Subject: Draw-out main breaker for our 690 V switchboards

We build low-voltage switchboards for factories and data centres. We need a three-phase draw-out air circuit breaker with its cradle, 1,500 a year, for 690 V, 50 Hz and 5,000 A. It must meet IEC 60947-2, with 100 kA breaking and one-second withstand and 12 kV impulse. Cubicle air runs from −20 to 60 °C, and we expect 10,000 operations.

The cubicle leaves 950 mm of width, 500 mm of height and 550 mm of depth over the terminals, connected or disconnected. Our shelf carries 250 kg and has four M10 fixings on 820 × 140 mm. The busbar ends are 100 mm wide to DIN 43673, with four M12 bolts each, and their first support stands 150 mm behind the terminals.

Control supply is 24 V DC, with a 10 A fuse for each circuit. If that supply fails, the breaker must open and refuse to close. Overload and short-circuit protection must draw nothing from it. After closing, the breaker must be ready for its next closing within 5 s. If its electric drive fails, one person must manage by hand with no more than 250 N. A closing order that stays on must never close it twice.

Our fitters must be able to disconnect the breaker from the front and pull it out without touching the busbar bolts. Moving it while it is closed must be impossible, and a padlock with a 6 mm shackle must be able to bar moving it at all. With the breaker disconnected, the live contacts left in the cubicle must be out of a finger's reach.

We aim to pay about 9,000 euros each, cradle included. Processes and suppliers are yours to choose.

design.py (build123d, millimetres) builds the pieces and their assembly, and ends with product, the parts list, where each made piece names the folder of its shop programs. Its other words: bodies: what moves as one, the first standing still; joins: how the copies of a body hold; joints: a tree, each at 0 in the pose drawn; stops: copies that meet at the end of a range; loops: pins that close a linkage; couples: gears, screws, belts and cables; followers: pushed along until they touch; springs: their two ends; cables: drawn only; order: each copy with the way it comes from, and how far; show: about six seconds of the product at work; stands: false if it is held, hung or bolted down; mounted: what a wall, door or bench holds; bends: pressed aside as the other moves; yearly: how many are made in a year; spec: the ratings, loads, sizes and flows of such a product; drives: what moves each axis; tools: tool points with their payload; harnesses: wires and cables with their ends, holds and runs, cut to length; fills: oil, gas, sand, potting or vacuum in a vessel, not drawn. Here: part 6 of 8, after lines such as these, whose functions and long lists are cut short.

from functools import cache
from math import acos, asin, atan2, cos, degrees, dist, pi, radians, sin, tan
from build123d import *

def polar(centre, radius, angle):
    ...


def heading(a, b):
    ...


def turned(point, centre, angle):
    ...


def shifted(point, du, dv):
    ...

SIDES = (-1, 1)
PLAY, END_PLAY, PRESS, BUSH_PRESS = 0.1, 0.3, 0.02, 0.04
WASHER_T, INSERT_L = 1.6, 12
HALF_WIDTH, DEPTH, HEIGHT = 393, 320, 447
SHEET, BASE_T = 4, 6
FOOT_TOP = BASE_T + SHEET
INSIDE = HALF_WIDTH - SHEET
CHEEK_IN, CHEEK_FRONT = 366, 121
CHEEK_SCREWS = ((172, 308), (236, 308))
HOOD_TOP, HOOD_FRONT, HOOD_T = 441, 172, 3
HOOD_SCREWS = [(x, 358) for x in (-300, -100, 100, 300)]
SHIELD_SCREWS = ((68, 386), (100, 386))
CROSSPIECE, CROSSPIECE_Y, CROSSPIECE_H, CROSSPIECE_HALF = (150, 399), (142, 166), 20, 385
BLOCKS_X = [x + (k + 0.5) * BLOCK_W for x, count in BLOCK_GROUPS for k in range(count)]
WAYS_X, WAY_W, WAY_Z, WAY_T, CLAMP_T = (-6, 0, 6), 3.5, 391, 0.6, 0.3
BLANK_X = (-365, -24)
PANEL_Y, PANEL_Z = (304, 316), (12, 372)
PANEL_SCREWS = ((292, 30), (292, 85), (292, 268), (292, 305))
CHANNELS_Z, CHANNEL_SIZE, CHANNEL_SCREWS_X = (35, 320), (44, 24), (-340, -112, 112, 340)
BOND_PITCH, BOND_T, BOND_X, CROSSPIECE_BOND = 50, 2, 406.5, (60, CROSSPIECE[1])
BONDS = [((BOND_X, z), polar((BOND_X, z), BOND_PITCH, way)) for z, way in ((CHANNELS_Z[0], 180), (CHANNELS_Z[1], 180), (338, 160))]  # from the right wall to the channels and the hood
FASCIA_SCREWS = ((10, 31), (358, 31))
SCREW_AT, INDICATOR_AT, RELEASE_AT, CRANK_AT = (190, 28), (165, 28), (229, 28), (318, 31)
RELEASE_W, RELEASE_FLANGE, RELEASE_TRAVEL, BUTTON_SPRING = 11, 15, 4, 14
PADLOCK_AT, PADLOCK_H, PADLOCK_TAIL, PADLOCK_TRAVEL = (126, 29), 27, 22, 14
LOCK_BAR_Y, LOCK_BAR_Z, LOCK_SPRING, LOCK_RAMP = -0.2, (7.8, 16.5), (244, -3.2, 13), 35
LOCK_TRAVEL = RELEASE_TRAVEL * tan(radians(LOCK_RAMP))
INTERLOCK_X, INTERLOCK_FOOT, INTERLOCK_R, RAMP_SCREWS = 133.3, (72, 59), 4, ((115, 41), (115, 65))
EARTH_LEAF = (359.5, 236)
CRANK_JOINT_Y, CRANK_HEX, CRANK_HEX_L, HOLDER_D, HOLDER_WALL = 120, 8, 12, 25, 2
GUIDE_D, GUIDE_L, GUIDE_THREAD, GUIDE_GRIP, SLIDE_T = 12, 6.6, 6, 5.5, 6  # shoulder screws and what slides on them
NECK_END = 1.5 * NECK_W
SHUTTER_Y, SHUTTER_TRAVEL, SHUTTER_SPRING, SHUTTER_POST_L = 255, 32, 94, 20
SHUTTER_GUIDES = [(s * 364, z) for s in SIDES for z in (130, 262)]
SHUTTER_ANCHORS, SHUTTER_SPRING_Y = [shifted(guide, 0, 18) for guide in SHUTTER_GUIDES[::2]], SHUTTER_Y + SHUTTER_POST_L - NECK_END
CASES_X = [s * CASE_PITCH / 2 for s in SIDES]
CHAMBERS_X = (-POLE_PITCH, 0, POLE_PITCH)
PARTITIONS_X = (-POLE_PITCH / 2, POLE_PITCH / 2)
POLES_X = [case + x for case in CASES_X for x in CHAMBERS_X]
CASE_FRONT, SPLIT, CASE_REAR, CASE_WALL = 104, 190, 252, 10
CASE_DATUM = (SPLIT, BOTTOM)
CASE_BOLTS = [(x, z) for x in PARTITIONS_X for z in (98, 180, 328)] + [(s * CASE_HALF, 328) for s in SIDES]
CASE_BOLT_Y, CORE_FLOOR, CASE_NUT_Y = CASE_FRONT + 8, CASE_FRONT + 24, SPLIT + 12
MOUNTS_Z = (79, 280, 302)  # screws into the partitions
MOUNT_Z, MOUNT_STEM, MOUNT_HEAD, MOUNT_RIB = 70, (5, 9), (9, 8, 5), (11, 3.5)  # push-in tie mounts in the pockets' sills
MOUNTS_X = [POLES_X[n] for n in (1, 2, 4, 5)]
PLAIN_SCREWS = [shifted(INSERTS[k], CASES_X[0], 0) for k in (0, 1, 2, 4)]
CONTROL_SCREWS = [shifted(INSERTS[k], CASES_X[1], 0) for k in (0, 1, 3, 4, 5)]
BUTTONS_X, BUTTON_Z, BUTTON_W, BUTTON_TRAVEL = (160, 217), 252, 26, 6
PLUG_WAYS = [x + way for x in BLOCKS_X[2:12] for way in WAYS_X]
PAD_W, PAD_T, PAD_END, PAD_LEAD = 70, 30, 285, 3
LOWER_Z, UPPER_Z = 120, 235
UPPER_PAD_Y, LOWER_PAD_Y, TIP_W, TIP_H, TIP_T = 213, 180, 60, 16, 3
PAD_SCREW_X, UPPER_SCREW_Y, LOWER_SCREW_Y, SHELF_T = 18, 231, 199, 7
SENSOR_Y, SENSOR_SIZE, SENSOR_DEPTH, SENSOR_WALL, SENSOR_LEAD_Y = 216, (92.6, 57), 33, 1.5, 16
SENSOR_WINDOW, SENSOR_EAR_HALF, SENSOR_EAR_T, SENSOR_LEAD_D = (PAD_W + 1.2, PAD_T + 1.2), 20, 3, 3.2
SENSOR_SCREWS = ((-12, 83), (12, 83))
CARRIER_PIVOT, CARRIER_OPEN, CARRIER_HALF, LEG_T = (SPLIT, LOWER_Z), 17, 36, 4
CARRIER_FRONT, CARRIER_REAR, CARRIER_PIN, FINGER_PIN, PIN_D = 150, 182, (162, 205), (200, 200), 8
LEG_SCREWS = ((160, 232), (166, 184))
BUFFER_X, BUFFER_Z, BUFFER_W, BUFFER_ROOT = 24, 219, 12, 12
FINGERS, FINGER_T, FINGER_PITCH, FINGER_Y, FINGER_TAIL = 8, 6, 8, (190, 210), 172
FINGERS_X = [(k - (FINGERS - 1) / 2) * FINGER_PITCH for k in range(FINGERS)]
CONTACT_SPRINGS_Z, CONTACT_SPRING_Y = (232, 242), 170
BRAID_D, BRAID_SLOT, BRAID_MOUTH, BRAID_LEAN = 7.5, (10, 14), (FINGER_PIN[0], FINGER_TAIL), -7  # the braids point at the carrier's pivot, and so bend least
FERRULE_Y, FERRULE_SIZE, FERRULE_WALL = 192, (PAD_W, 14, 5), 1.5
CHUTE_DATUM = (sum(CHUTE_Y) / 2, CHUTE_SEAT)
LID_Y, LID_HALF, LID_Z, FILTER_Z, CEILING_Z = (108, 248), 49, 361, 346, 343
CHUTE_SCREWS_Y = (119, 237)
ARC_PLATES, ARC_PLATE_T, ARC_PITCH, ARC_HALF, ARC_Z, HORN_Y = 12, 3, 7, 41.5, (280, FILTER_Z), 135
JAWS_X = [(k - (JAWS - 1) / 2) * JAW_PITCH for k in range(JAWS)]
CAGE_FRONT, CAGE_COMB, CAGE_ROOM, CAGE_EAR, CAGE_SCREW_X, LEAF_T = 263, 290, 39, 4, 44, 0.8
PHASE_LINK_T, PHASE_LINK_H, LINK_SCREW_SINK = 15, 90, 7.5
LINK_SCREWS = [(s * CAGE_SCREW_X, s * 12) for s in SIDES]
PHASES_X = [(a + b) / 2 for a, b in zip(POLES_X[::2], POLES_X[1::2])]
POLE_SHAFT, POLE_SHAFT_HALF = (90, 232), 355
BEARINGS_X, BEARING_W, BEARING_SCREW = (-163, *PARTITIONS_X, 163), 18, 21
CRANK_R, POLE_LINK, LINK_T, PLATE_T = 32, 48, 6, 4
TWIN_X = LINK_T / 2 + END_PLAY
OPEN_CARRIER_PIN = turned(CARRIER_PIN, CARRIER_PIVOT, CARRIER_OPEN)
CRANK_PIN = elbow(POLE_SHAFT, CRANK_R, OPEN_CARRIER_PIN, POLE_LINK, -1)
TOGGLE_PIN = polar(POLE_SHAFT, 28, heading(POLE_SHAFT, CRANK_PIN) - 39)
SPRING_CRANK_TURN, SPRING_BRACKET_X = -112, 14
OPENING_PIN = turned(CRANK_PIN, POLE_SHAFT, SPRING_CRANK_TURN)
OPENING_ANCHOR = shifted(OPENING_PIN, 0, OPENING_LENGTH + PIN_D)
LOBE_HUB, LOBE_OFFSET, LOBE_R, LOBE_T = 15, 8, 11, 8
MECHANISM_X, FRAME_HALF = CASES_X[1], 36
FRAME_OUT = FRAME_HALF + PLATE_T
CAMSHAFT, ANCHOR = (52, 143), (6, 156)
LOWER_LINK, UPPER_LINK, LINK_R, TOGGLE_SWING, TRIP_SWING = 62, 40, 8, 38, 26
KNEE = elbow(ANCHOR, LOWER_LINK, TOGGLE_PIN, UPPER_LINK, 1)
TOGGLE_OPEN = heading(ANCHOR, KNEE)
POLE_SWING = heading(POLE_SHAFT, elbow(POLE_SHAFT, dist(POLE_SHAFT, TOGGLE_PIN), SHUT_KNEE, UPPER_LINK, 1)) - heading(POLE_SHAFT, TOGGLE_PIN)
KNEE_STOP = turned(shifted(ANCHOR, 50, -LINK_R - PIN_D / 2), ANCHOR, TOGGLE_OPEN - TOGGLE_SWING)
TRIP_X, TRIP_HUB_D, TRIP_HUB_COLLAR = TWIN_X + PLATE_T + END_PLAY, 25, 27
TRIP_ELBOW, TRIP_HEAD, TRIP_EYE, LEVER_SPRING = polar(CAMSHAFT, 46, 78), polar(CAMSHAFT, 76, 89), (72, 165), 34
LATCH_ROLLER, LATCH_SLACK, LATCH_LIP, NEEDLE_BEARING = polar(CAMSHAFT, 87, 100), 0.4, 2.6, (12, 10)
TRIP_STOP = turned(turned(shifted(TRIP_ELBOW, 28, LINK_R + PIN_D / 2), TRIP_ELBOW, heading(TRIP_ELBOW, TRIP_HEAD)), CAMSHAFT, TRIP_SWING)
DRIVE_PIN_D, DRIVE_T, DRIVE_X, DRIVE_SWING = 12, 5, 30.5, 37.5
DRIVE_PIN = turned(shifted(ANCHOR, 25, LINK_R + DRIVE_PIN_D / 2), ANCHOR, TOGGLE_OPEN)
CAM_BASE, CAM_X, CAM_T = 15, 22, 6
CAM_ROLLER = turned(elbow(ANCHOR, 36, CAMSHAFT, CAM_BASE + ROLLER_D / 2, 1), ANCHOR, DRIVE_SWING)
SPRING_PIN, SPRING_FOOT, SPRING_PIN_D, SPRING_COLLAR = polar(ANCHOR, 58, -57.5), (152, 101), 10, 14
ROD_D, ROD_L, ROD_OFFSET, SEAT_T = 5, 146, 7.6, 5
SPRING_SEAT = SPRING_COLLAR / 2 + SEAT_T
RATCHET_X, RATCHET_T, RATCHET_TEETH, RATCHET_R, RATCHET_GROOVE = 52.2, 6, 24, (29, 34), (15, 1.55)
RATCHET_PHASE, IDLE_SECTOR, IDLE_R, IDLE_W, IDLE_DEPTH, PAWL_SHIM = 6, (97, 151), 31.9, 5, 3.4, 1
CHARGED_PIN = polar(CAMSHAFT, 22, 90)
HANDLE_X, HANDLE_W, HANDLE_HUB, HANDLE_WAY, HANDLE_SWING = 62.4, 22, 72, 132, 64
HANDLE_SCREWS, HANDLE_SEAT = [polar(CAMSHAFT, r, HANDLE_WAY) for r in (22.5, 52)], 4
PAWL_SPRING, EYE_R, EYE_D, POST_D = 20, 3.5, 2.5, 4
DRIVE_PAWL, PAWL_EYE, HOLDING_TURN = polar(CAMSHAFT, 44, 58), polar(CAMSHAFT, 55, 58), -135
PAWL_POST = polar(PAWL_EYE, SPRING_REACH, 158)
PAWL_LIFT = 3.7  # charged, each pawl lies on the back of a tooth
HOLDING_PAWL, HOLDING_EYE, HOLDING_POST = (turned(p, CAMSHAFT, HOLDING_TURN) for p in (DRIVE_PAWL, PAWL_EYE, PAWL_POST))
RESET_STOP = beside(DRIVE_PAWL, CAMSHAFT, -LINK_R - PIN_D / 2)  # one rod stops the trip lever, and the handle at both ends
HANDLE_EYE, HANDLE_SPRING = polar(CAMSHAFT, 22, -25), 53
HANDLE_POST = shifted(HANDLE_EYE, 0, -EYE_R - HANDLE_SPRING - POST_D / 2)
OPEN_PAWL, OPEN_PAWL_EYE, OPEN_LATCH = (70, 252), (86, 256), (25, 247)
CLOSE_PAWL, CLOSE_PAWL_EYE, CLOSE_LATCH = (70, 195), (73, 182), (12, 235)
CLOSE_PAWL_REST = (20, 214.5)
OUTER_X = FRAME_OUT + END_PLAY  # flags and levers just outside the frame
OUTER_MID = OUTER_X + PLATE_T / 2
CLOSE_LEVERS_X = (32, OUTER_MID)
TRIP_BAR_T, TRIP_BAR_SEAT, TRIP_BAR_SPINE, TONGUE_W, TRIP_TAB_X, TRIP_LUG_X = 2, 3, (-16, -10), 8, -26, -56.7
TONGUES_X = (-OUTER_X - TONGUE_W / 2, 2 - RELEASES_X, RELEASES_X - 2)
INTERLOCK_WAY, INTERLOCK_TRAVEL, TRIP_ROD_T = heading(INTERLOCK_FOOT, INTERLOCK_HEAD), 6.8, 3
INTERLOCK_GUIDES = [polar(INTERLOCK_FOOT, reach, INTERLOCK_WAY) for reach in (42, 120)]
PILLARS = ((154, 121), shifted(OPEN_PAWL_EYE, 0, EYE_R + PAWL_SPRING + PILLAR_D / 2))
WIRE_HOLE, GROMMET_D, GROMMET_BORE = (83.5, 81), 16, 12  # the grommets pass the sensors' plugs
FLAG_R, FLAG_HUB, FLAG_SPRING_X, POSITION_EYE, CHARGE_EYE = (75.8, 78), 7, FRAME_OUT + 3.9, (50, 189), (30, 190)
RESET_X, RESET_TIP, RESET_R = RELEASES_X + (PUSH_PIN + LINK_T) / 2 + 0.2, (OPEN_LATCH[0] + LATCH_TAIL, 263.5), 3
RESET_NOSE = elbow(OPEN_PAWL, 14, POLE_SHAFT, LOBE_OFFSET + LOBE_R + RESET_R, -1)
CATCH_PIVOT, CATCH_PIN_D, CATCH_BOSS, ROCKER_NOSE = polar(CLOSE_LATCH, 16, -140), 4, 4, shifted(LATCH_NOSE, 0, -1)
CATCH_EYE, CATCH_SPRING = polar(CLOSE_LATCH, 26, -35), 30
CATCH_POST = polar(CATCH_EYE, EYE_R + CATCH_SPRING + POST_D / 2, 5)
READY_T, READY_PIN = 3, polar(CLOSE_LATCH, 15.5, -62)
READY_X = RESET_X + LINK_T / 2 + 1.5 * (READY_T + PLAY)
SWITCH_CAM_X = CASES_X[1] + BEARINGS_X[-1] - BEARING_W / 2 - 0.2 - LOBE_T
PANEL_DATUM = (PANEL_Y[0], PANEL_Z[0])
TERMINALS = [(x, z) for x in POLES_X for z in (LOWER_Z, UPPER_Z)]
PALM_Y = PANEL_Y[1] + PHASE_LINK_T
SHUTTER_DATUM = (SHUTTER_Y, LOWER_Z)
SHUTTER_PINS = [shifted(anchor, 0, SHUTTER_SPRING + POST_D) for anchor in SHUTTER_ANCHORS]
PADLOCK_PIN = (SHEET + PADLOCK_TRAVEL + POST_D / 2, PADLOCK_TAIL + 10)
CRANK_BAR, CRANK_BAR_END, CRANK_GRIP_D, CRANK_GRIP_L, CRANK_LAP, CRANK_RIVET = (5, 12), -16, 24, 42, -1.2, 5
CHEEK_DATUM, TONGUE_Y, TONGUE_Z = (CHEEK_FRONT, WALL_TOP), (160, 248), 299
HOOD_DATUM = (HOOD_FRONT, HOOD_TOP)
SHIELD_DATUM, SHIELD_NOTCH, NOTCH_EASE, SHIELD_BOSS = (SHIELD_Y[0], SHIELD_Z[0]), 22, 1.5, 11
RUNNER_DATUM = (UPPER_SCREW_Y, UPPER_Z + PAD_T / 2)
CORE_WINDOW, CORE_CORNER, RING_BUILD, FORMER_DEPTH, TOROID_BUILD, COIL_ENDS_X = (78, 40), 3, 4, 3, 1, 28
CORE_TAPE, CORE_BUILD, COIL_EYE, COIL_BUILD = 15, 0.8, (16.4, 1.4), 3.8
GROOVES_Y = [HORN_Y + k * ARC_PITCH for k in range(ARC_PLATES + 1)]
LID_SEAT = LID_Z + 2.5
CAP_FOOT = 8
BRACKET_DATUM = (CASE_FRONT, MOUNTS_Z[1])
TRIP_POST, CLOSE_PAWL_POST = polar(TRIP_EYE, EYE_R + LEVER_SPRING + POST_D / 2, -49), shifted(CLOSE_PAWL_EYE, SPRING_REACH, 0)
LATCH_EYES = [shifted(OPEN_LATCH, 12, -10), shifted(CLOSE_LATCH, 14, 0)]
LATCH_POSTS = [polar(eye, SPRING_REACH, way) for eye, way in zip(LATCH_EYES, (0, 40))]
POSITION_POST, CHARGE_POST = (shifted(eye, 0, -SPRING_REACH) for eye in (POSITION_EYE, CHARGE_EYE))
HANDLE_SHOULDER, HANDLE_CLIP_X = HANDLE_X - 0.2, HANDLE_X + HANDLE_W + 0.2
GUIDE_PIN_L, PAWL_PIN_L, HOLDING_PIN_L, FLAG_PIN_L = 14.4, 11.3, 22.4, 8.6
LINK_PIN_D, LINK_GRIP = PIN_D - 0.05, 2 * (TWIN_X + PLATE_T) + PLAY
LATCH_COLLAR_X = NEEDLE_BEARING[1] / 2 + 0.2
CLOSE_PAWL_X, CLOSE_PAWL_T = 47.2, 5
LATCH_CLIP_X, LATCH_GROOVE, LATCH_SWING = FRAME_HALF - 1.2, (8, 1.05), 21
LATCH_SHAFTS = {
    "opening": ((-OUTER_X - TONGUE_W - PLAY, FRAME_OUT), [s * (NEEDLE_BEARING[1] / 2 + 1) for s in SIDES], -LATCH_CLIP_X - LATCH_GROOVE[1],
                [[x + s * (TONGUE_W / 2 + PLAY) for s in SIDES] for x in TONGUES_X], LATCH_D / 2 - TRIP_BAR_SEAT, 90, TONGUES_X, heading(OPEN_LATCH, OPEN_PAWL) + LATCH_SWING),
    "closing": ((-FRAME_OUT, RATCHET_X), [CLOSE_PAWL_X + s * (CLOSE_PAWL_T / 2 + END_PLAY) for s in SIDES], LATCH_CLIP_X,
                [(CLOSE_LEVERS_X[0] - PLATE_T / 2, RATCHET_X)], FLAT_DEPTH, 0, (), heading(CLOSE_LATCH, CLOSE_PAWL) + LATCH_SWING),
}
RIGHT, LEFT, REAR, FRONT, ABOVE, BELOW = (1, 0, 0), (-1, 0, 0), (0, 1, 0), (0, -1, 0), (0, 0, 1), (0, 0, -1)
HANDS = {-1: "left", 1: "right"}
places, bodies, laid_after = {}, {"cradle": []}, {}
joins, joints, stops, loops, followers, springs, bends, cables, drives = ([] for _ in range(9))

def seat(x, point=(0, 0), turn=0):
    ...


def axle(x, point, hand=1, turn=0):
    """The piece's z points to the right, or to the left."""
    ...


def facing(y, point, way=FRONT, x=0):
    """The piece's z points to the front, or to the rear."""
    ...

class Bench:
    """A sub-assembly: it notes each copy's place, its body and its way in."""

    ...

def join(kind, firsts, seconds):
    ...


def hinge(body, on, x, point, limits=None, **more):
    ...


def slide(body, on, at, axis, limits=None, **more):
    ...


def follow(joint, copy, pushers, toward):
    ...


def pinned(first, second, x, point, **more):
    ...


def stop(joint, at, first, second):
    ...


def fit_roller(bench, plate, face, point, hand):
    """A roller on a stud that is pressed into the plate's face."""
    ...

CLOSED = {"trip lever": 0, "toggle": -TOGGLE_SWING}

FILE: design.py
def lay_back_panel(cradle):
    panel, (face, rear) = Bench("back panel", "cradle"), PANEL_Y
    moulding = panel.one("Back panel", seat(0, PANEL_DATUM))
    join("press", panel.screw("Insert M6", [facing(SHUTTER_Y + SLIDE_T + END_PLAY + INSERT_L, p) for p in SHUTTER_GUIDES]), moulding)
    panel.fit("Panel channel", [Pos(0, rear, z) for z in CHANNELS_Z], REAR)
    panel.screw("Screw 6.3x16", [facing(rear + SHEET, (x, z), REAR) for x in CHANNEL_SCREWS_X for z in CHANNELS_Z])
    for n, x in enumerate(PHASES_X):
        for row, z in (("lower", LOWER_Z), ("upper", UPPER_Z)):
            pair, poles = Bench(f"{row} terminals {n + 1}", "cradle"), POLES_X[2 * n:2 * n + 2]
            pair.one("Outer phase link" if x else "Middle phase link", Pos(x, rear, z))
            pair.fit("Rear terminal", [Pos(pole, PALM_Y, z) for pole in poles], REAR)
            pair.screw("Link screw", [facing(rear + LINK_SCREW_SINK, shifted(p, pole, z)) for pole in poles for p in LINK_SCREWS])
            panel.take(pair, REAR)
    for n, (x, z) in enumerate(TERMINALS, 1):
        cluster, rows = Bench(f"cluster {n}", "cradle"), [Pos(x, face, z) * Rot(0, turn, 0) for turn in (0, 180)]
        cluster.one("Cluster cage", rows[0])
        cluster.fit("Cluster spring", rows, REAR, 50)
        cluster.fit("Cluster jaw", [row * Pos(dx, 0, 0) for row in rows for dx in JAWS_X], REAR, 50)
        panel.take(cluster, FRONT, 60)
    panel.screw("Screw M6x45", [facing(face - CAGE_EAR, p, x=s * CAGE_SCREW_X) for p in TERMINALS for s in SIDES])
    join("press", panel.screw("Spring post 4x20", [facing(SHUTTER_SPRING_Y, p) for p in SHUTTER_ANCHORS]), moulding)
    shutter = panel.one("Shutter", seat(0, SHUTTER_DATUM), FRONT, body="shutter")
    panel.screw("Guide screw", [facing(SHUTTER_Y + SLIDE_T + END_PLAY, p) for p in SHUTTER_GUIDES])
    join("press", panel.fit("Spring post 4x20", [facing(SHUTTER_SPRING_Y, p, REAR) for p in SHUTTER_PINS], FRONT, body="shutter"), shutter)
    for (x, pin), (_, post) in zip(SHUTTER_PINS, SHUTTER_ANCHORS):
        panel.spring("Shutter spring", x, ("shutter", (SHUTTER_SPRING_Y, pin)), ("cradle", (SHUTTER_SPRING_Y, post)), RIGHT if x > 0 else LEFT, inset=POST_D / 2)
    cradle.take(panel, REAR)
    for s in SIDES:
        cradle.screw("Screw 6.3x16", [axle(s * HALF_WIDTH, p, s) for p in PANEL_SCREWS])
    slide("shutter", "cradle", (0, *SHUTTER_DATUM), BELOW, [0, SHUTTER_TRAVEL])
    follow("shutter", shutter, "Shutter lifter-2", 1)


def lay_top(cradle):
    top = Bench("cheeks", "cradle")
    crosspiece = top.one("Crosspiece", seat(0, CROSSPIECE))
    for s, hand in HANDS.items():
        top.one(f"Hood cheek {hand}", seat(s * CHEEK_IN, CHEEK_DATUM), (s, 0, 0))
        top.screw("Screw 4.8x16", [axle(s * INSIDE, CROSSPIECE, s)])
    cradle.take(top, ABOVE)
    cradle.one("Hood", seat(0, HOOD_DATUM), ABOVE)
    cradle.screw("Screw 4.8x13", [facing(PANEL_Y[1] + HOOD_T, p, REAR) for p in HOOD_SCREWS])
    cradle.one("Sleeve 4x6", facing(HOOD_FRONT, CROSSPIECE_BOND), ABOVE)
    cradle.screw("Bonding screw M4x35", [facing(CROSSPIECE_Y[0], CROSSPIECE_BOND)])
    cradle.one("Contact washer", facing(DEPTH, BONDS[-1][1]), REAR)
    cradle.fit("Earth strap", [facing(DEPTH + BOND_T, ends[0]) * Rot(0, 0, heading(*ends)) for ends in BONDS], REAR)
    cradle.screw("Bonding screw M4x6", [facing(DEPTH + BOND_T, p, REAR) for ends in BONDS for p in ends])
    for n, x in enumerate(BLOCKS_X, 1):
        group = Bench(f"terminal block {n}", "cradle")
        block = group.one("Terminal block", seat(x, CROSSPIECE))
        group.fit("Wire clamp", [seat(x + way, CROSSPIECE) for way in WAYS_X], BELOW, 60)
        contacts = group.fit("Control contact", [seat(x + way, CROSSPIECE) for way in WAYS_X], BELOW, 60)
        cradle.take(group, FRONT, 30)
        join("snap", contacts, block)
        join("snap", block, crosspiece)
        if x + WAYS_X[0] == PLUG_WAYS[0]:
            bends.append([contacts[0], "Plug strip-1"])
    join("snap", cradle.one("Terminal blank", seat(BLANK_X[0], CROSSPIECE), FRONT), crosspiece)
    cradle.one("Terminal shield", seat(0, SHIELD_DATUM), ABOVE)
    for s in SIDES:
        cradle.screw("Screw 4.8x13", [axle(s * HALF_WIDTH, p, s) for p in CHEEK_SCREWS + SHIELD_SCREWS])


def lay_fascia(cradle):
    cradle.one("Trip ramp", Pos(INTERLOCK_X, 0, 0), ABOVE)
    cradle.screw("Screw M6x10", [Pos(*p, FOOT_TOP) for p in RAMP_SCREWS])
    bends.append([cradle.one("Earth leaf", Pos(*EARTH_LEAF, BASE_T), ABOVE), "Support flange-2"])
    cradle.washered("Screw M6x8", "Small washer M6", [Pos(*EARTH_LEAF, BASE_T + LEAF_T)], ABOVE)

    fascia, (x, z), (spring_x, *spring_at) = Bench("racking fascia", "cradle"), RELEASE_AT, LOCK_SPRING
    fascia.one("Racking fascia", Pos())
    button = fascia.one("Release button", Pos(x, 0, z), REAR, body="release button")
    fascia.spring("Button spring", x, ("release button", (-BUTTON_SPRING, z)), ("cradle", (0, z)), REAR)
    spring = fascia.one("Button spring", axle(spring_x, spring_at), REAR)
    springs.append({"copy": spring, "from": ["lock bar", LOCK_SPRING], "to": ["cradle", (spring_x + BUTTON_SPRING, *spring_at)]})
    lock = Bench("lock bar", "lock bar")
    bar = lock.one("Lock bar", Pos())
    join("weld", lock.one("Socket blade", Pos(SCREW_AT[0], 0, SCREW_AT[1]), FRONT), bar)
    cradle.take(lock, FRONT)
    cradle.take(fascia, FRONT)
    cradle.screw("Sleeve 4x4", [facing(0, p) for p in FASCIA_SCREWS])
    cradle.screw("Fascia screw", [facing(-SHEET, p) for p in FASCIA_SCREWS])
    tab = cradle.one("Padlock tab", Pos(PADLOCK_AT[0], 0, PADLOCK_AT[1]), FRONT, body="padlock tab")
    join("press", cradle.one("Pin 4x14", axle(PADLOCK_AT[0] - 7, PADLOCK_PIN), body="padlock tab", path=[(-40, 0, 0), (0, 30, 0), (0, 0, 400)]), tab)
    slide("release button", "cradle", (x, -10, z), REAR, [0, RELEASE_TRAVEL])
    slide("lock bar", "cradle", LOCK_SPRING, RIGHT, [0, LOCK_TRAVEL])
    slide("padlock tab", "cradle", (PADLOCK_AT[0], 0, PADLOCK_AT[1]), FRONT, [0, PADLOCK_TRAVEL])
    follow("lock bar", bar, button, -1)

    crank, (x, z) = Bench("crank", "crank"), CRANK_AT
    bar = crank.one("Crank arm", Pos(x, 0, z))
    join("overmould", crank.one("Crank grip", Pos(x, 0, z), FRONT), bar)
    key = crank.one("Crank key", Pos(x + CRANK_LAP + CRANK_HEX / 2, CRANK_JOINT_Y, z), RIGHT, body="crank key")
    crank.screw("Crank rivet", [axle(x + CRANK_LAP + CRANK_HEX, (CRANK_JOINT_Y, z))])
    cradle.take(crank, FRONT, 200)
    slide("crank", "cradle", (x, 20, z), FRONT, [0, 225], comes_out=True)
    hinge("crank key", "crank", x + CRANK_LAP + CRANK_HEX / 2, (CRANK_JOINT_Y, z), after={"crank": 225}, holds_by=[key, bar])


def lay_pole(case, x):
    """Fits one pole's current path into its rear case."""
    n = POLES_X.index(x) + 1
    carrier_body, finger_body, link_body = f"carrier {n}", f"fingers {n}", f"pole link {n}"
    tilted = lambda point: turned(point, CARRIER_PIVOT, CARRIER_OPEN)
    on_carrier = lambda dx, point: seat(x + dx, tilted(point), CARRIER_OPEN)
    under_shelf = lambda y, z: [seat(x + s * PAD_SCREW_X, (y, z - PAD_T / 2 - SHELF_T), 180) for s in SIDES]

    fixed = Bench(f"fixed contact {n}", "breaker")
    pad = fixed.one("Upper pad", Pos(x, UPPER_PAD_Y, UPPER_Z))
    fixed_tip = fixed.one("Fixed contact", Pos(x, UPPER_PAD_Y, UPPER_Z), FRONT)
    join("solder", fixed_tip, pad)  # silver brazed by induction, not soft-soldered
    runner = fixed.one("Arc runner", seat(x, RUNNER_DATUM), ABOVE)
    fixed.fit("Serrated bolt M6x12", [seat(x + s * PAD_SCREW_X, shifted(RUNNER_DATUM, 0, ARC_PLATE_T)) for s in SIDES], path=[(0, 0, 13), (0, 40, 0)])
    case.take(fixed, FRONT)
    case.fit("Link screw", under_shelf(UPPER_SCREW_Y, UPPER_Z), path=[(0, 0, -25), (0, -80, 0)])
    lower = Bench(f"lower pad {n}", "breaker")
    pad = lower.one("Lower pad", Pos(x, LOWER_PAD_Y, LOWER_Z))
    join("solder", lower.one("Braid ferrule", Pos(x, FERRULE_Y, LOWER_Z + PAD_T / 2), ABOVE), pad)  # silver brazed by induction
    case.take(lower, FRONT)
    case.fit("Link screw", under_shelf(LOWER_SCREW_Y, LOWER_Z), BELOW, 80)

    comb = Bench(finger_body, finger_body)
    fingers = comb.fit("Contact finger", [on_carrier(dx, FINGER_PIN) for dx in FINGERS_X])
    tips = comb.fit("Moving contact", [on_carrier(dx, (FINGER_Y[1], UPPER_Z)) for dx in FINGERS_X], REAR, 20)
    rearward = (0, *polar((0, 0), 1, CARRIER_OPEN))
    comb.one("Gas seal", on_carrier(0, FINGER_PIN), rearward, 40)
    for tip, finger in zip(tips, fingers):
        join("solder", tip, finger)  # silver brazed by resistance heating

    moving = Bench(f"moving contact {n}", carrier_body)
    carrier = moving.one("Contact carrier", on_carrier(0, CARRIER_PIVOT))
    join("glue", moving.fit("Opening buffer", [on_carrier(s * BUFFER_X, CARRIER_PIN) for s in SIDES], [-v for v in rearward], 30), carrier)
    moving.one("Pole link", seat(x, CRANK_PIN, heading(CRANK_PIN, OPEN_CARRIER_PIN)), [-v for v in rearward], body=link_body)
    for dx in FINGERS_X:
        for z in CONTACT_SPRINGS_Z:
            moving.spring("Contact spring", x + dx, (finger_body, tilted((FINGER_Y[0], z))), (carrier_body, tilted((CONTACT_SPRING_Y, z))), rearward, 30)
        for dy in (s * BRAID_SLOT[0] / 4 for s in SIDES):
            end = turned(shifted(BRAID_MOUTH, dy, BRAID_SLOT[1]), BRAID_MOUTH, BRAID_LEAN)
            in_slot = [finger_body, (x + dx, *tilted(end)), (0, *polar((0, 0), 1, CARRIER_OPEN + BRAID_LEAN - 90))]
            in_ferrule = [["breaker", (x + dx, FERRULE_Y + dy, LOWER_Z + PAD_T / 2 + rise), BELOW] for rise in (FERRULE_SIZE[2], 0)]
            cables.append({"d": BRAID_D, "finish": "copper", "through": [in_slot, *in_ferrule]})
    moving.take(comb, rearward, 40)
    legs = moving.fit("Carrier leg", [on_carrier(s * (CARRIER_HALF + LEG_T / 2), CARRIER_PIVOT) for s in SIDES], BELOW)
    for s, leg in zip(SIDES, legs):
        outside = x + s * (CARRIER_HALF + LEG_T)
        moving.screw("Screw 4.2x16", [axle(outside, tilted(p), s) for p in LEG_SCREWS])
        join("press", moving.screw("Carrier journal", [axle(outside, CARRIER_PIVOT, s)]), leg)
    join("press", moving.screw("Pin 8x80", [axle(x - CARRIER_HALF - LEG_T, tilted(p)) for p in (CARRIER_PIN, FINGER_PIN)], 100), legs)
    case.take(moving, FRONT)

    hinge(carrier_body, "breaker", x, CARRIER_PIVOT)
    hinge(link_body, "pole shaft", x, CRANK_PIN)
    pinned(link_body, carrier_body, x, OPEN_CARRIER_PIN)
    hinge(finger_body, carrier_body, x, tilted(FINGER_PIN), [0, 8])
    follow(finger_body, tips[0], [fixed_tip, runner], -1)


def lay_sensor(case, x):
    """It goes on with its lead, whose plug is pushed ahead through the duct."""
    n = POLES_X.index(x) + 1
    sensor, spot = Bench(f"sensor {n}", "breaker"), Pos(x, SENSOR_Y + SENSOR_WALL + COIL_BUILD + COIL_EYE[0] / 2, LOWER_Z)
    windings = sensor.fit("Sensor winding", [spot * Pos(0, 0, s * (CORE_WINDOW[1] + RING_BUILD) / 2) for s in SIDES])
    core = sensor.one("Sensor core", spot, in_place="wound")
    housing = sensor.one("Sensor housing", Pos(x, SENSOR_Y, LOWER_Z), FRONT)
    toroid, spot = Bench(f"measuring coil {n}", "breaker"), spot * Pos(0, (COIL_EYE[0] + FORMER_DEPTH) / 2 + COIL_BUILD + TOROID_BUILD, 0)
    former, coil = toroid.one("Coil former", spot), toroid.one("Measuring coil", spot, in_place="wound")
    sensor.take(toroid, REAR)
    join("glue", windings, [core, housing, coil])  # potted
    join("glue", coil, former)  # wound on and varnished
    join("glue", sensor.one("Sensor lid", Pos(x, SENSOR_Y + SENSOR_DEPTH, LOWER_Z), REAR), housing)
    case.take(sensor, REAR)
    laid_after[f"sensor {n}"] = case.screw("Screw 4.2x13", [facing(SENSOR_Y + SENSOR_EAR_T, p, REAR, x) for p in SENSOR_SCREWS])[-1]


def lay_case(x):
    case = Bench(f"{HANDS[1 if x > 0 else -1]} case", "breaker")
    halves = [case.one("Rear case", seat(x, CASE_DATUM))]
    for dx in CHAMBERS_X:
        lay_pole(case, x + dx)
    halves.append(case.one("Middle case", seat(x, CASE_DATUM), FRONT))
    case.screw("Case bolt", [facing(CASE_BOLT_Y, p, x=x) for p in CASE_BOLTS], 150)
    case.screw("Nut M6", [facing(CASE_NUT_Y, p, REAR, x) * Rot(0, 0, 30) for p in CASE_BOLTS], 150)
    join("press", case.screw("Insert M6", [facing(CASE_FRONT + INSERT_L, p) for p in (CONTROL_SCREWS if x > 0 else PLAIN_SCREWS)]), halves[1])
    join("press", case.screw("Tie mount", [facing(CASE_FRONT, (mount, MOUNT_Z)) for mount in MOUNTS_X if mount * x > 0]), halves[1])
    for dx in CHAMBERS_X:
        lay_sensor(case, x + dx)
    return case, halves


def lay_chute(breaker, x):
    chute = Bench(f"arc chute {POLES_X.index(x) + 1}", "breaker")
    chute.one("Chute box", seat(x, CHUTE_DATUM))
    chute.one("Arc horn", Pos(x, HORN_Y, ARC_Z[0]), ABOVE)
    chute.fit("Arc plate", [Pos(x, y, ARC_Z[0]) for y in GROOVES_Y[1:]], ABOVE, 90)
    chute.one("Chute filter", Pos(x, CHUTE_DATUM[0], FILTER_Z), ABOVE)
    chute.one("Chute lid", seat(x, CHUTE_DATUM), ABOVE)
    breaker.take(chute, ABOVE)
    breaker.screw("Screw 4.8x16", [Pos(x, y, LID_SEAT) for y in CHUTE_SCREWS_Y])


def fit_link_pin(breaker, x, point, way_out, hand=1):
    face = x + hand * (TWIN_X + PLATE_T)
    breaker.one("Link pin", axle(face, point, hand), body="pole shaft", path=[(22 * hand, 0, 0), way_out])
    breaker.one("Clip 6", axle(face - hand * LINK_GRIP, point, -hand), FRONT, 12, body="pole shaft")


def lay_pole_shaft(breaker):
    weldment, brackets_x = Bench("pole shaft", "pole shaft"), [CASES_X[0] + x for x in PARTITIONS_X]
    crank_x, neck = SPRING_BRACKET_X, 20 - 2 * NECK_END
    shaft = weldment.one("Pole shaft", axle(0, POLE_SHAFT))
    threaded = [(x + s * (TWIN_X + PLATE_T / 2), "Pole crank", 0) for x in POLES_X for s in SIDES]
    threaded += [(x + crank_x + PLATE_T / 2, "Spring crank", SPRING_CRANK_TURN) for x in brackets_x]
    threaded += [(MECHANISM_X + RESET_X - LOBE_T / 2, "Lobe cam", heading(POLE_SHAFT, RESET_NOSE))]
    threaded += [(MECHANISM_X - OUTER_X - LOBE_T, "Lobe cam", -90 - POLE_SWING), *[(x, "Lobe cam", 90 - POLE_SWING) for x in (MECHANISM_X + READY_X - READY_T, SWITCH_CAM_X)]]
    for x, piece, turn in sorted(threaded):
        copy = weldment.one(piece, seat(x, POLE_SHAFT, turn), RIGHT, POLE_SHAFT_HALF - x + 20)
        join("weld", copy, shaft)
        if piece == "Spring crank":
            join("press", weldment.screw("Spring post 8x20", [axle(x - PLATE_T / 2 + neck, OPENING_PIN)]), copy)
    breaker.take(weldment, FRONT)
    bearings = [case + x for case in CASES_X for x in BEARINGS_X]
    breaker.fit("Bearing cap", [seat(x, POLE_SHAFT) for x in bearings], FRONT)
    breaker.screw("Screw 6.3x25", [facing(POLE_SHAFT[0] - CAP_FOOT, (x, POLE_SHAFT[1] + s * BEARING_SCREW)) for x in bearings for s in SIDES])
    for x in POLES_X:
        fit_link_pin(breaker, x, CRANK_PIN, (0, -60, 0))
    for x in brackets_x:
        bracket = breaker.one("Spring bracket", seat(x, BRACKET_DATUM), ABOVE)
        breaker.screw("Screw 6.3x25", [facing(CASE_FRONT - PLATE_T, (x, z)) for z in MOUNTS_Z[1:]])
        join("press", breaker.screw("Spring post 8x20", [axle(x + crank_x + neck, OPENING_ANCHOR)], 20), bracket)
        breaker.spring("Opening spring", x + crank_x + neck, ("pole shaft", OPENING_PIN), ("breaker", OPENING_ANCHOR), FRONT, inset=PIN_D / 2)
    hinge("pole shaft", "breaker", 0, POLE_SHAFT)

def lay_toggle():
    mid, toggle = MECHANISM_X, Bench("toggle", "trip lever")
    hub = toggle.one("Trip hub", axle(mid, CAMSHAFT))
    levers = [toggle.one("Trip lever", seat(mid - TRIP_X - PLATE_T / 2, CAMSHAFT), LEFT)]
    pins = toggle.screw("Hardened pin 8x24", [axle(mid - 12, p) for p in (ANCHOR, KNEE_STOP)])
    links = toggle.fit("Lower toggle link", [seat(mid + s * (TWIN_X + PLATE_T / 2), ANCHOR, TOGGLE_OPEN) for s in SIDES], RIGHT, body="toggle")
    toggle.one("Upper toggle link", seat(mid, KNEE, heading(KNEE, TOGGLE_PIN)), REAR, body="upper link")
    join("press", toggle.screw("Hardened pin 8x14", [axle(mid - 7, KNEE)], body="toggle"), links)
    catch, half = Bench("opening pawl", "opening pawl"), NEEDLE_BEARING[1] / 2
    pawl = catch.one("Opening pawl", seat(mid, OPEN_PAWL))
    spot = axle(mid - half, LATCH_ROLLER)
    join("press", catch.unit(("Needle bearing cup", spot), ("Needle bearing needles", spot), catch.body, RIGHT)[0], pawl)
    roller = catch.one("Latch roller", axle(mid, LATCH_ROLLER), RIGHT)
    catch.one("Clip 6", axle(mid - LATCH_COLLAR_X, LATCH_ROLLER, -1), FRONT, 20)
    toggle.take(catch, RIGHT)
    levers.append(toggle.one("Trip lever", seat(mid + TRIP_X + PLATE_T / 2, CAMSHAFT), RIGHT))
    join("press", [hub, *pins], levers)
    hinge("trip lever", "breaker", mid, CAMSHAFT, [0, TRIP_SWING], after={"toggle": -TOGGLE_SWING, "open button": BUTTON_TRAVEL})
    hinge("toggle", "trip lever", mid, ANCHOR, [-TOGGLE_SWING, 0], after={"trip lever": 0})
    hinge("upper link", "toggle", mid, KNEE)
    pinned("upper link", "pole shaft", mid, TOGGLE_PIN)
    stop("toggle", -TOGGLE_SWING, links[0], pins[1])
    hinge("opening pawl", "breaker", mid, OPEN_PAWL, [-13, 0])
    follow("opening pawl", roller, levers[0], 1)
    return toggle, levers, links[0]


def lay_spring_pack():
    mid, pack, way = MECHANISM_X, Bench("spring pack", "spring guide"), heading(SPRING_FOOT, SPRING_PIN)
    outward = (0, *polar((0, 0), 1, way))
    foot = pack.one("Spring foot", seat(mid, SPRING_FOOT, way - 90))
    rods = pack.screw("Guide rod", [seat(mid, SPRING_FOOT, way - 90) * Pos(0, s * ROD_OFFSET, SPRING_SEAT) for s in SIDES])
    join("press", rods, foot)
    pack.spring("Closing spring", mid, ("spring seat", SPRING_PIN), ("spring guide", SPRING_FOOT), outward, 170, inset=SPRING_SEAT, body="breaker")
    washer = pack.one("Spring seat", seat(mid, polar(SPRING_PIN, -SPRING_SEAT, way), way - 90), outward, body="spring seat")
    pin = pack.one("Spring pin", axle(mid, SPRING_PIN), outward, body="drive lever")
    hinge("spring guide", "breaker", mid, SPRING_FOOT, [-1, 5.5])
    slide("spring seat", "spring guide", (mid, *polar(SPRING_PIN, -10, way)), outward, [-3, 37])
    follow("spring guide", rods[1], pin, 1)
    follow("spring seat", washer, pin, 1)
    return pack, pin


def hook_spring(bench, plate, dx, eye, post, length, hand=1):
    """A pawl spring from an eye, as (body, point), to a necked post in a plate of the mechanism."""
    join("press", bench.screw(f"Spring post 4x{length}", [axle(MECHANISM_X + dx, post, hand)], 20), plate)
    bench.spring("Pawl spring", MECHANISM_X + dx, eye, (bench.body, post), (hand, 0, 0), 8, inset=EYE_R)


def latch_bench(kind, point):
    latch = Bench(f"{kind} latch", f"{kind} latch")
    hinge(latch.body, "breaker", MECHANISM_X, point, [-LATCH_SWING - 2, 0])
    return latch, latch.one(f"{kind.title()} latch", axle(MECHANISM_X, point, turn=LATCH_SHAFTS[kind][-1]))


def lay_closing_latch(frame):
    """The shaft with what it carries between the plates: the rocker's link and catch, and the latch lever."""
    (latch, shaft), rocker = latch_bench("closing", CLOSE_LATCH), Bench("rocker link", "closing rocker")
    x = MECHANISM_X + CLOSE_LEVERS_X[0]
    link = rocker.one("Rocker link", seat(x - PLATE_T - END_PLAY, CLOSE_LATCH))
    pin = rocker.one("Pin 4x18", axle(x - 1.5 * PLATE_T, CATCH_PIVOT), RIGHT)
    catch = rocker.one("Closing catch", seat(x, CATCH_PIVOT), RIGHT, body="closing catch")
    rocker.one("Sleeve 4x6", axle(x + PLATE_T / 2 + 2 * PLAY, CATCH_PIVOT), RIGHT)
    latch.take(rocker, RIGHT)
    lever = latch.one("Latch lever", seat(x, CLOSE_LATCH), RIGHT)
    frame.take(latch, RIGHT)
    frame.one("Clip 8", axle(MECHANISM_X + LATCH_CLIP_X, CLOSE_LATCH, turn=-45), (0, *polar((0, 0), 1, 135)), 30, body=latch.body)
    join("press", pin, link)
    join("press", lever, shaft)
    hinge(rocker.body, "breaker", x, CLOSE_LATCH, [-LATCH_SWING - 3, 0])
    hinge("closing catch", rocker.body, x, CATCH_PIVOT, [-16, 0])
    return pin, catch, lever


def lay_ready_lever(frame):
    ready, x = Bench("ready lever", "ready lever"), MECHANISM_X + READY_X
    lever = ready.one("Ready lever", seat(x, OPEN_PAWL))
    join("press", ready.one("Pin 4x8", axle(x - READY_T / 2, READY_PIN), RIGHT), lever)
    join("press", ready.screw("Spring post 4x10", [axle(MECHANISM_X + CLOSE_LEVERS_X[0], CATCH_POST)], 20), lever)
    frame.one("Sleeve 8x3", axle(x - (READY_T + PLAY) / 2, OPEN_PAWL, -1), RIGHT)
    frame.take(ready, RIGHT)
    frame.one("Sleeve 8x7", axle(x + READY_T / 2 + PLAY, OPEN_PAWL), RIGHT)
    hinge(ready.body, "breaker", x, OPEN_PAWL, [0, 4.5])


def lay_mechanism():
    """Stacked from the left plate to the right one."""
    mid, frame = MECHANISM_X, Bench("mechanism", "breaker")
    plates = [frame.one("Frame plate left", seat(mid - FRAME_HALF, CAMSHAFT))]
    cheeks, rollers = [], []

    def drive_cheek(s):
        group = Bench(f"{HANDS[s]} drive lever", "drive lever")
        cheeks.append(group.one("Drive lever", seat(mid + s * (DRIVE_X + DRIVE_T / 2), ANCHOR)))
        rollers.append(fit_roller(group, cheeks[-1], mid + s * DRIVE_X, CAM_ROLLER, -s))
        join("press", group.screw("Lever stud", [axle(mid + s * DRIVE_X, ANCHOR, -s)]), cheeks[-1])
        frame.take(group, RIGHT)

    def sleeves(s):
        frame.fit("Sleeve 10x25", [axle(mid + s * 10.5, SPRING_FOOT, s)], RIGHT)
        if s < 0:
            frame.one("Sleeve 8x30", axle(mid - NEEDLE_BEARING[1] / 2 - 0.6, OPEN_PAWL, -1), RIGHT)
            return
        x, body = mid + RESET_X, "right reset lever"
        frame.one("Sleeve 8x11", axle(x - LINK_T / 2 - PLAY, OPEN_PAWL, -1), RIGHT)
        lever = frame.one("Reset lever", seat(x, OPEN_PAWL), RIGHT, body=body)
        hinge(body, "breaker", x, OPEN_PAWL, [0, 19])
        follow(body, lever, "Lobe cam-3", 1)

    bushes = [frame.one("Cam bush", axle(mid - FRAME_HALF, CAMSHAFT), RIGHT)]
    join("press", frame.screw("Bush 12x8", [axle(mid - FRAME_HALF, ANCHOR, -1)]), plates[0])
    rods = frame.screw("Hardened pin 8x120", [axle(mid - FRAME_OUT, RESET_STOP)], 130) + frame.screw("Hardened pin 8x80", [axle(mid - FRAME_OUT, p) for p in (TRIP_STOP, OPEN_PAWL)], 100)
    rods = rods + frame.screw("Hardened pin 10x80", [axle(mid - FRAME_OUT, SPRING_FOOT)], 100) + frame.screw("Pin 4x80", [axle(mid - FRAME_OUT, TRIP_POST)], 100)
    sleeves(-1)
    drive_cheek(-1)
    spindle = Bench("camshaft", "camshaft")
    camshaft = spindle.one("Camshaft", axle(mid, CAMSHAFT))
    cams = [spindle.one("Charging cam", seat(mid - CAM_X - CAM_T / 2, CAMSHAFT), LEFT)]
    frame.take(spindle, RIGHT)
    hinge("camshaft", "breaker", mid, CAMSHAFT, after={"close button": BUTTON_TRAVEL, **CLOSED})
    hinge("drive lever", "breaker", mid, ANCHOR, [-DRIVE_SWING, 2])
    follow("drive lever", rollers[0], cams[0], -1)

    toggle, trip_levers, link = lay_toggle()
    frame.take(toggle, RIGHT, 200)
    drive_pin = frame.one("Hardened pin 12x70", axle(mid - 35, DRIVE_PIN), RIGHT, body="drive lever")
    pack, spring_pin = lay_spring_pack()
    frame.take(pack, RIGHT)
    sleeves(1)
    lay_ready_lever(frame)
    cams.append(frame.one("Charging cam", seat(mid + CAM_X + CAM_T / 2, CAMSHAFT), RIGHT, body="camshaft"))
    frame.fit("Frame pillar", [axle(mid, p) for p in PILLARS], RIGHT)
    frame.spring("Pawl spring", mid, ("opening pawl", OPEN_PAWL_EYE), ("breaker", PILLARS[1]), REAR, inset=EYE_R)
    for s in SIDES:
        frame.spring("Lever spring", mid + s * (TRIP_X + PLATE_T / 2), ("trip lever", TRIP_EYE), ("breaker", TRIP_POST), REAR, 50, inset=EYE_R)
    frame.take(latch_bench("opening", OPEN_LATCH)[0], RIGHT)
    frame.one("Clip 8", axle(mid - LATCH_CLIP_X, OPEN_LATCH, -1, -90), ABOVE, 30, body="opening latch")
    catch_pin, catch, latch_lever = lay_closing_latch(frame)
    drive_cheek(1)
    bushes.append(frame.one("Cam bush", axle(mid + FRAME_HALF, CAMSHAFT, -1), RIGHT))
    side = Bench("right plate", "breaker")
    plates.append(side.one("Frame plate right", seat(mid + FRAME_HALF, CAMSHAFT)))
    for spot in (axle(mid + FRAME_HALF, CLOSE_PAWL, -1), axle(mid + FRAME_OUT, HOLDING_PAWL)):
        join("weld", side.screw("Pin boss", [spot]), plates[1])
    join("press", side.screw("Bush 12x8", [axle(mid + FRAME_HALF, ANCHOR)]), plates[1])
    frame.take(side, RIGHT)
    for s, plate, bush in zip(SIDES, plates, bushes):
        frame.screw("Thread lock screw M6x12", [axle(mid + s * FRAME_OUT, p, s) for p in PILLARS])
        join("snap", frame.screw("Grommet", [axle(mid + s * FRAME_HALF, WIRE_HOLE, s)]), plate)
        join("press", [bush, *rods], plate)
    join("press", [drive_pin, spring_pin], cheeks)
    join("press", cams, camshaft)

    rocker = frame.one("Closing rocker", seat(mid + CLOSE_LEVERS_X[1], CLOSE_LATCH), RIGHT, body="closing rocker")
    join("press", catch_pin, rocker)
    trip_bar = frame.one("Trip bar", seat(mid, OPEN_LATCH), ABOVE, body="opening latch")
    frame.screw("Thread lock screw M3x8", [seat(mid + x, shifted(OPEN_LATCH, 0, TRIP_BAR_SEAT + TRIP_BAR_T)) for x in TONGUES_X], body="opening latch")
    hook_spring(frame, plates[0], TRIP_LUG_X, ("opening latch", LATCH_EYES[0]), LATCH_POSTS[0], 22, -1)
    join("press", frame.one("Spring post 4x10", axle(mid + CLOSE_LEVERS_X[0], LATCH_POSTS[1], -1), RIGHT, 20), plates[1])
    for piece, eye, post in (("Pawl spring", ("closing latch", LATCH_EYES[1]), ("breaker", LATCH_POSTS[1])), ("Catch spring", ("closing catch", CATCH_EYE), ("ready lever", CATCH_POST))):
        frame.spring(piece, mid + CLOSE_LEVERS_X[0], eye, post, (0, *polar((0, 0), 1, heading(eye[1], post[1]) - 90)), 8, inset=EYE_R)
    position_flag = frame.one("Position flag", seat(mid - OUTER_MID, CLOSE_PAWL), LEFT, body="position flag")
    join("press", frame.screw("Flag pin", [axle(mid - FRAME_HALF - FLAG_PIN_L, CLOSE_PAWL, -1)]), plates[0])
    hook_spring(frame, plates[0], -FLAG_SPRING_X, ("position flag", POSITION_EYE), POSITION_POST, 10, -1)
    hinge("position flag", "breaker", mid - OUTER_MID, CLOSE_PAWL, [-10, 0])
    follow("position flag", position_flag, "Lobe cam-2", 1)
    frame.screw("Sleeve 8x7", [axle(mid - FRAME_OUT, p, -1) for p in INTERLOCK_GUIDES])
    trip_rod = frame.one("Trip rod", seat(INTERLOCK_X, INTERLOCK_FOOT), LEFT, body="trip rod")
    join("press", frame.screw("Guide pin", [axle(mid - FRAME_HALF - GUIDE_PIN_L, p, -1) for p in INTERLOCK_GUIDES]), plates[0])
    slide("trip rod", "breaker", (INTERLOCK_X, *INTERLOCK_GUIDES[0]), (0, *polar((0, 0), 1, INTERLOCK_WAY)), [0, INTERLOCK_TRAVEL])
    follow("trip rod", trip_rod, ["Trip ramp-1", "Racking fascia-1"], -1)
    follow("opening latch", trip_bar, ["Open button-1", "Push pin 4x80-1", "Undervoltage plunger-1", "Sprung plunger-1", trip_rod], 1)
    follow("ready lever", "Ready lever-1", ["Lobe cam-4", trip_bar], -1)
    follow("closing rocker", rocker, ["Close button-1", "Push pin 4x90-1"], 1)
    follow("closing catch", catch, "Pin 4x8-1", 1)
    follow("closing latch", latch_lever, [catch, "Closing pawl-1"], 1)
    stop("toggle", 0, link, drive_pin)
    stop("trip lever", 0, trip_levers[0], rods[0])
    stop("trip lever", TRIP_SWING, trip_levers[0], rods[1])
    return frame


def lay_charging_gear(breaker):
    """What goes on the mechanism's right plate: flag, closing pawl, ratchet and handle."""
    mid, plate = MECHANISM_X, "Frame plate right-1"
    pawl_x, arm_x = mid + RATCHET_X + RATCHET_T / 2, mid + HANDLE_X
    in_plate = lambda piece, dx, point, *boss: join("press", breaker.screw(piece, [axle(mid + dx, point)], 30), [plate, *boss])
    flag_cam = breaker.one("Flag cam", seat(mid + OUTER_X, CAMSHAFT), RIGHT, 130, body="camshaft")
    charge_flag = breaker.one("Charge flag", seat(mid + OUTER_MID, CLOSE_PAWL), RIGHT, 50, body="charge flag")
    closing_pawl = breaker.one("Closing pawl", seat(mid + CLOSE_PAWL_X, CLOSE_PAWL), RIGHT, 50, body="closing pawl")
    in_plate("Holding pin", CLOSE_PAWL_X + CLOSE_PAWL_T / 2 + END_PLAY, CLOSE_PAWL, "Pin boss-1")
    in_plate("Pin 4x14", FRAME_HALF, CLOSE_PAWL_REST)
    hook_spring(breaker, plate, CLOSE_PAWL_X, ("closing pawl", CLOSE_PAWL_EYE), CLOSE_PAWL_POST, 14)
    hook_spring(breaker, plate, FLAG_SPRING_X, ("charge flag", CHARGE_EYE), CHARGE_POST, 10)
    wheel = Bench("ratchet wheel", "camshaft")
    ratchet = wheel.one("Ratchet wheel", seat(mid + RATCHET_X, CAMSHAFT))
    charged_pin = wheel.screw("Hardened pin 8x14", [axle(mid + RATCHET_X + RATCHET_T + 0.5, CHARGED_PIN, -1)])[0]
    breaker.take(wheel, RIGHT, 130)
    breaker.one("Clip 15", axle(mid + RATCHET_X + RATCHET_T, CAMSHAFT), FRONT, 40, body="camshaft")
    join("press", charged_pin, ratchet)
    holding_pawl = breaker.one("Ratchet pawl", seat(mid + RATCHET_X, HOLDING_PAWL, HOLDING_TURN), RIGHT, body="holding pawl")
    in_plate("Holding pin", FRAME_HALF + HOLDING_PIN_L, HOLDING_PAWL, "Pin boss-2")
    join("press", breaker.screw("Spring post 4x28", [axle(arm_x, HANDLE_POST)], 20), plate)
    hook_spring(breaker, plate, pawl_x - mid, ("holding pawl", HOLDING_EYE), HOLDING_POST, 22)

    handle = Bench("handle", "handle")
    steel_arm = handle.one("Handle arm", seat(arm_x, CAMSHAFT))
    join("press", handle.screw("Bush 15x20", [axle(arm_x, CAMSHAFT)]), steel_arm)
    handle.one("Shim 8x1", axle(arm_x, DRIVE_PAWL, -1), LEFT)
    drive_pawl = handle.one("Ratchet pawl", seat(arm_x - PAWL_SHIM - PLAY - RATCHET_T, DRIVE_PAWL), LEFT, body="drive pawl")
    join("press", handle.screw("Pawl pin", [axle(arm_x + PLATE_T - PAWL_PIN_L, DRIVE_PAWL, -1)]), steel_arm)
    hook_spring(handle, steel_arm, HANDLE_X + PLATE_T - 10 + NECK_END, ("drive pawl", PAWL_EYE), PAWL_POST, 10, -1)
    handle.one("Charging handle", seat(arm_x + PLATE_T, CAMSHAFT), RIGHT)
    handle.screw("Thread lock screw M6x8", [axle(arm_x + PLATE_T + HANDLE_SEAT, p) for p in HANDLE_SCREWS])
    handle.spring("Handle spring", arm_x, ("handle", HANDLE_EYE), ("breaker", HANDLE_POST), LEFT, 20, inset=EYE_R)
    breaker.take(handle, RIGHT, 120)
    breaker.one("Clip 12", axle(mid + HANDLE_CLIP_X, CAMSHAFT), FRONT, 40, body="camshaft")

    hinge("handle", "breaker", arm_x, CAMSHAFT, [0, HANDLE_SWING])
    hinge("drive pawl", "handle", arm_x - PLATE_T, DRIVE_PAWL, [PAWL_LIFT - 16, PAWL_LIFT + 2])
    hinge("holding pawl", "breaker", pawl_x, HOLDING_PAWL, [PAWL_LIFT - 16, PAWL_LIFT + 2])
    hinge("closing pawl", "breaker", mid + CLOSE_PAWL_X, CLOSE_PAWL, [-15, 0])
    hinge("charge flag", "breaker", mid + OUTER_MID, CLOSE_PAWL, [-9, 0])
    for joint, copy, pusher in (("drive pawl", drive_pawl, ratchet), ("holding pawl", holding_pawl, ratchet), ("closing pawl", closing_pawl, charged_pin), ("charge flag", charge_flag, flag_cam)):
        follow(joint, copy, pusher, 1)
    for end in (0, HANDLE_SWING):
        stop("handle", end, steel_arm, "Hardened pin 8x120-1")
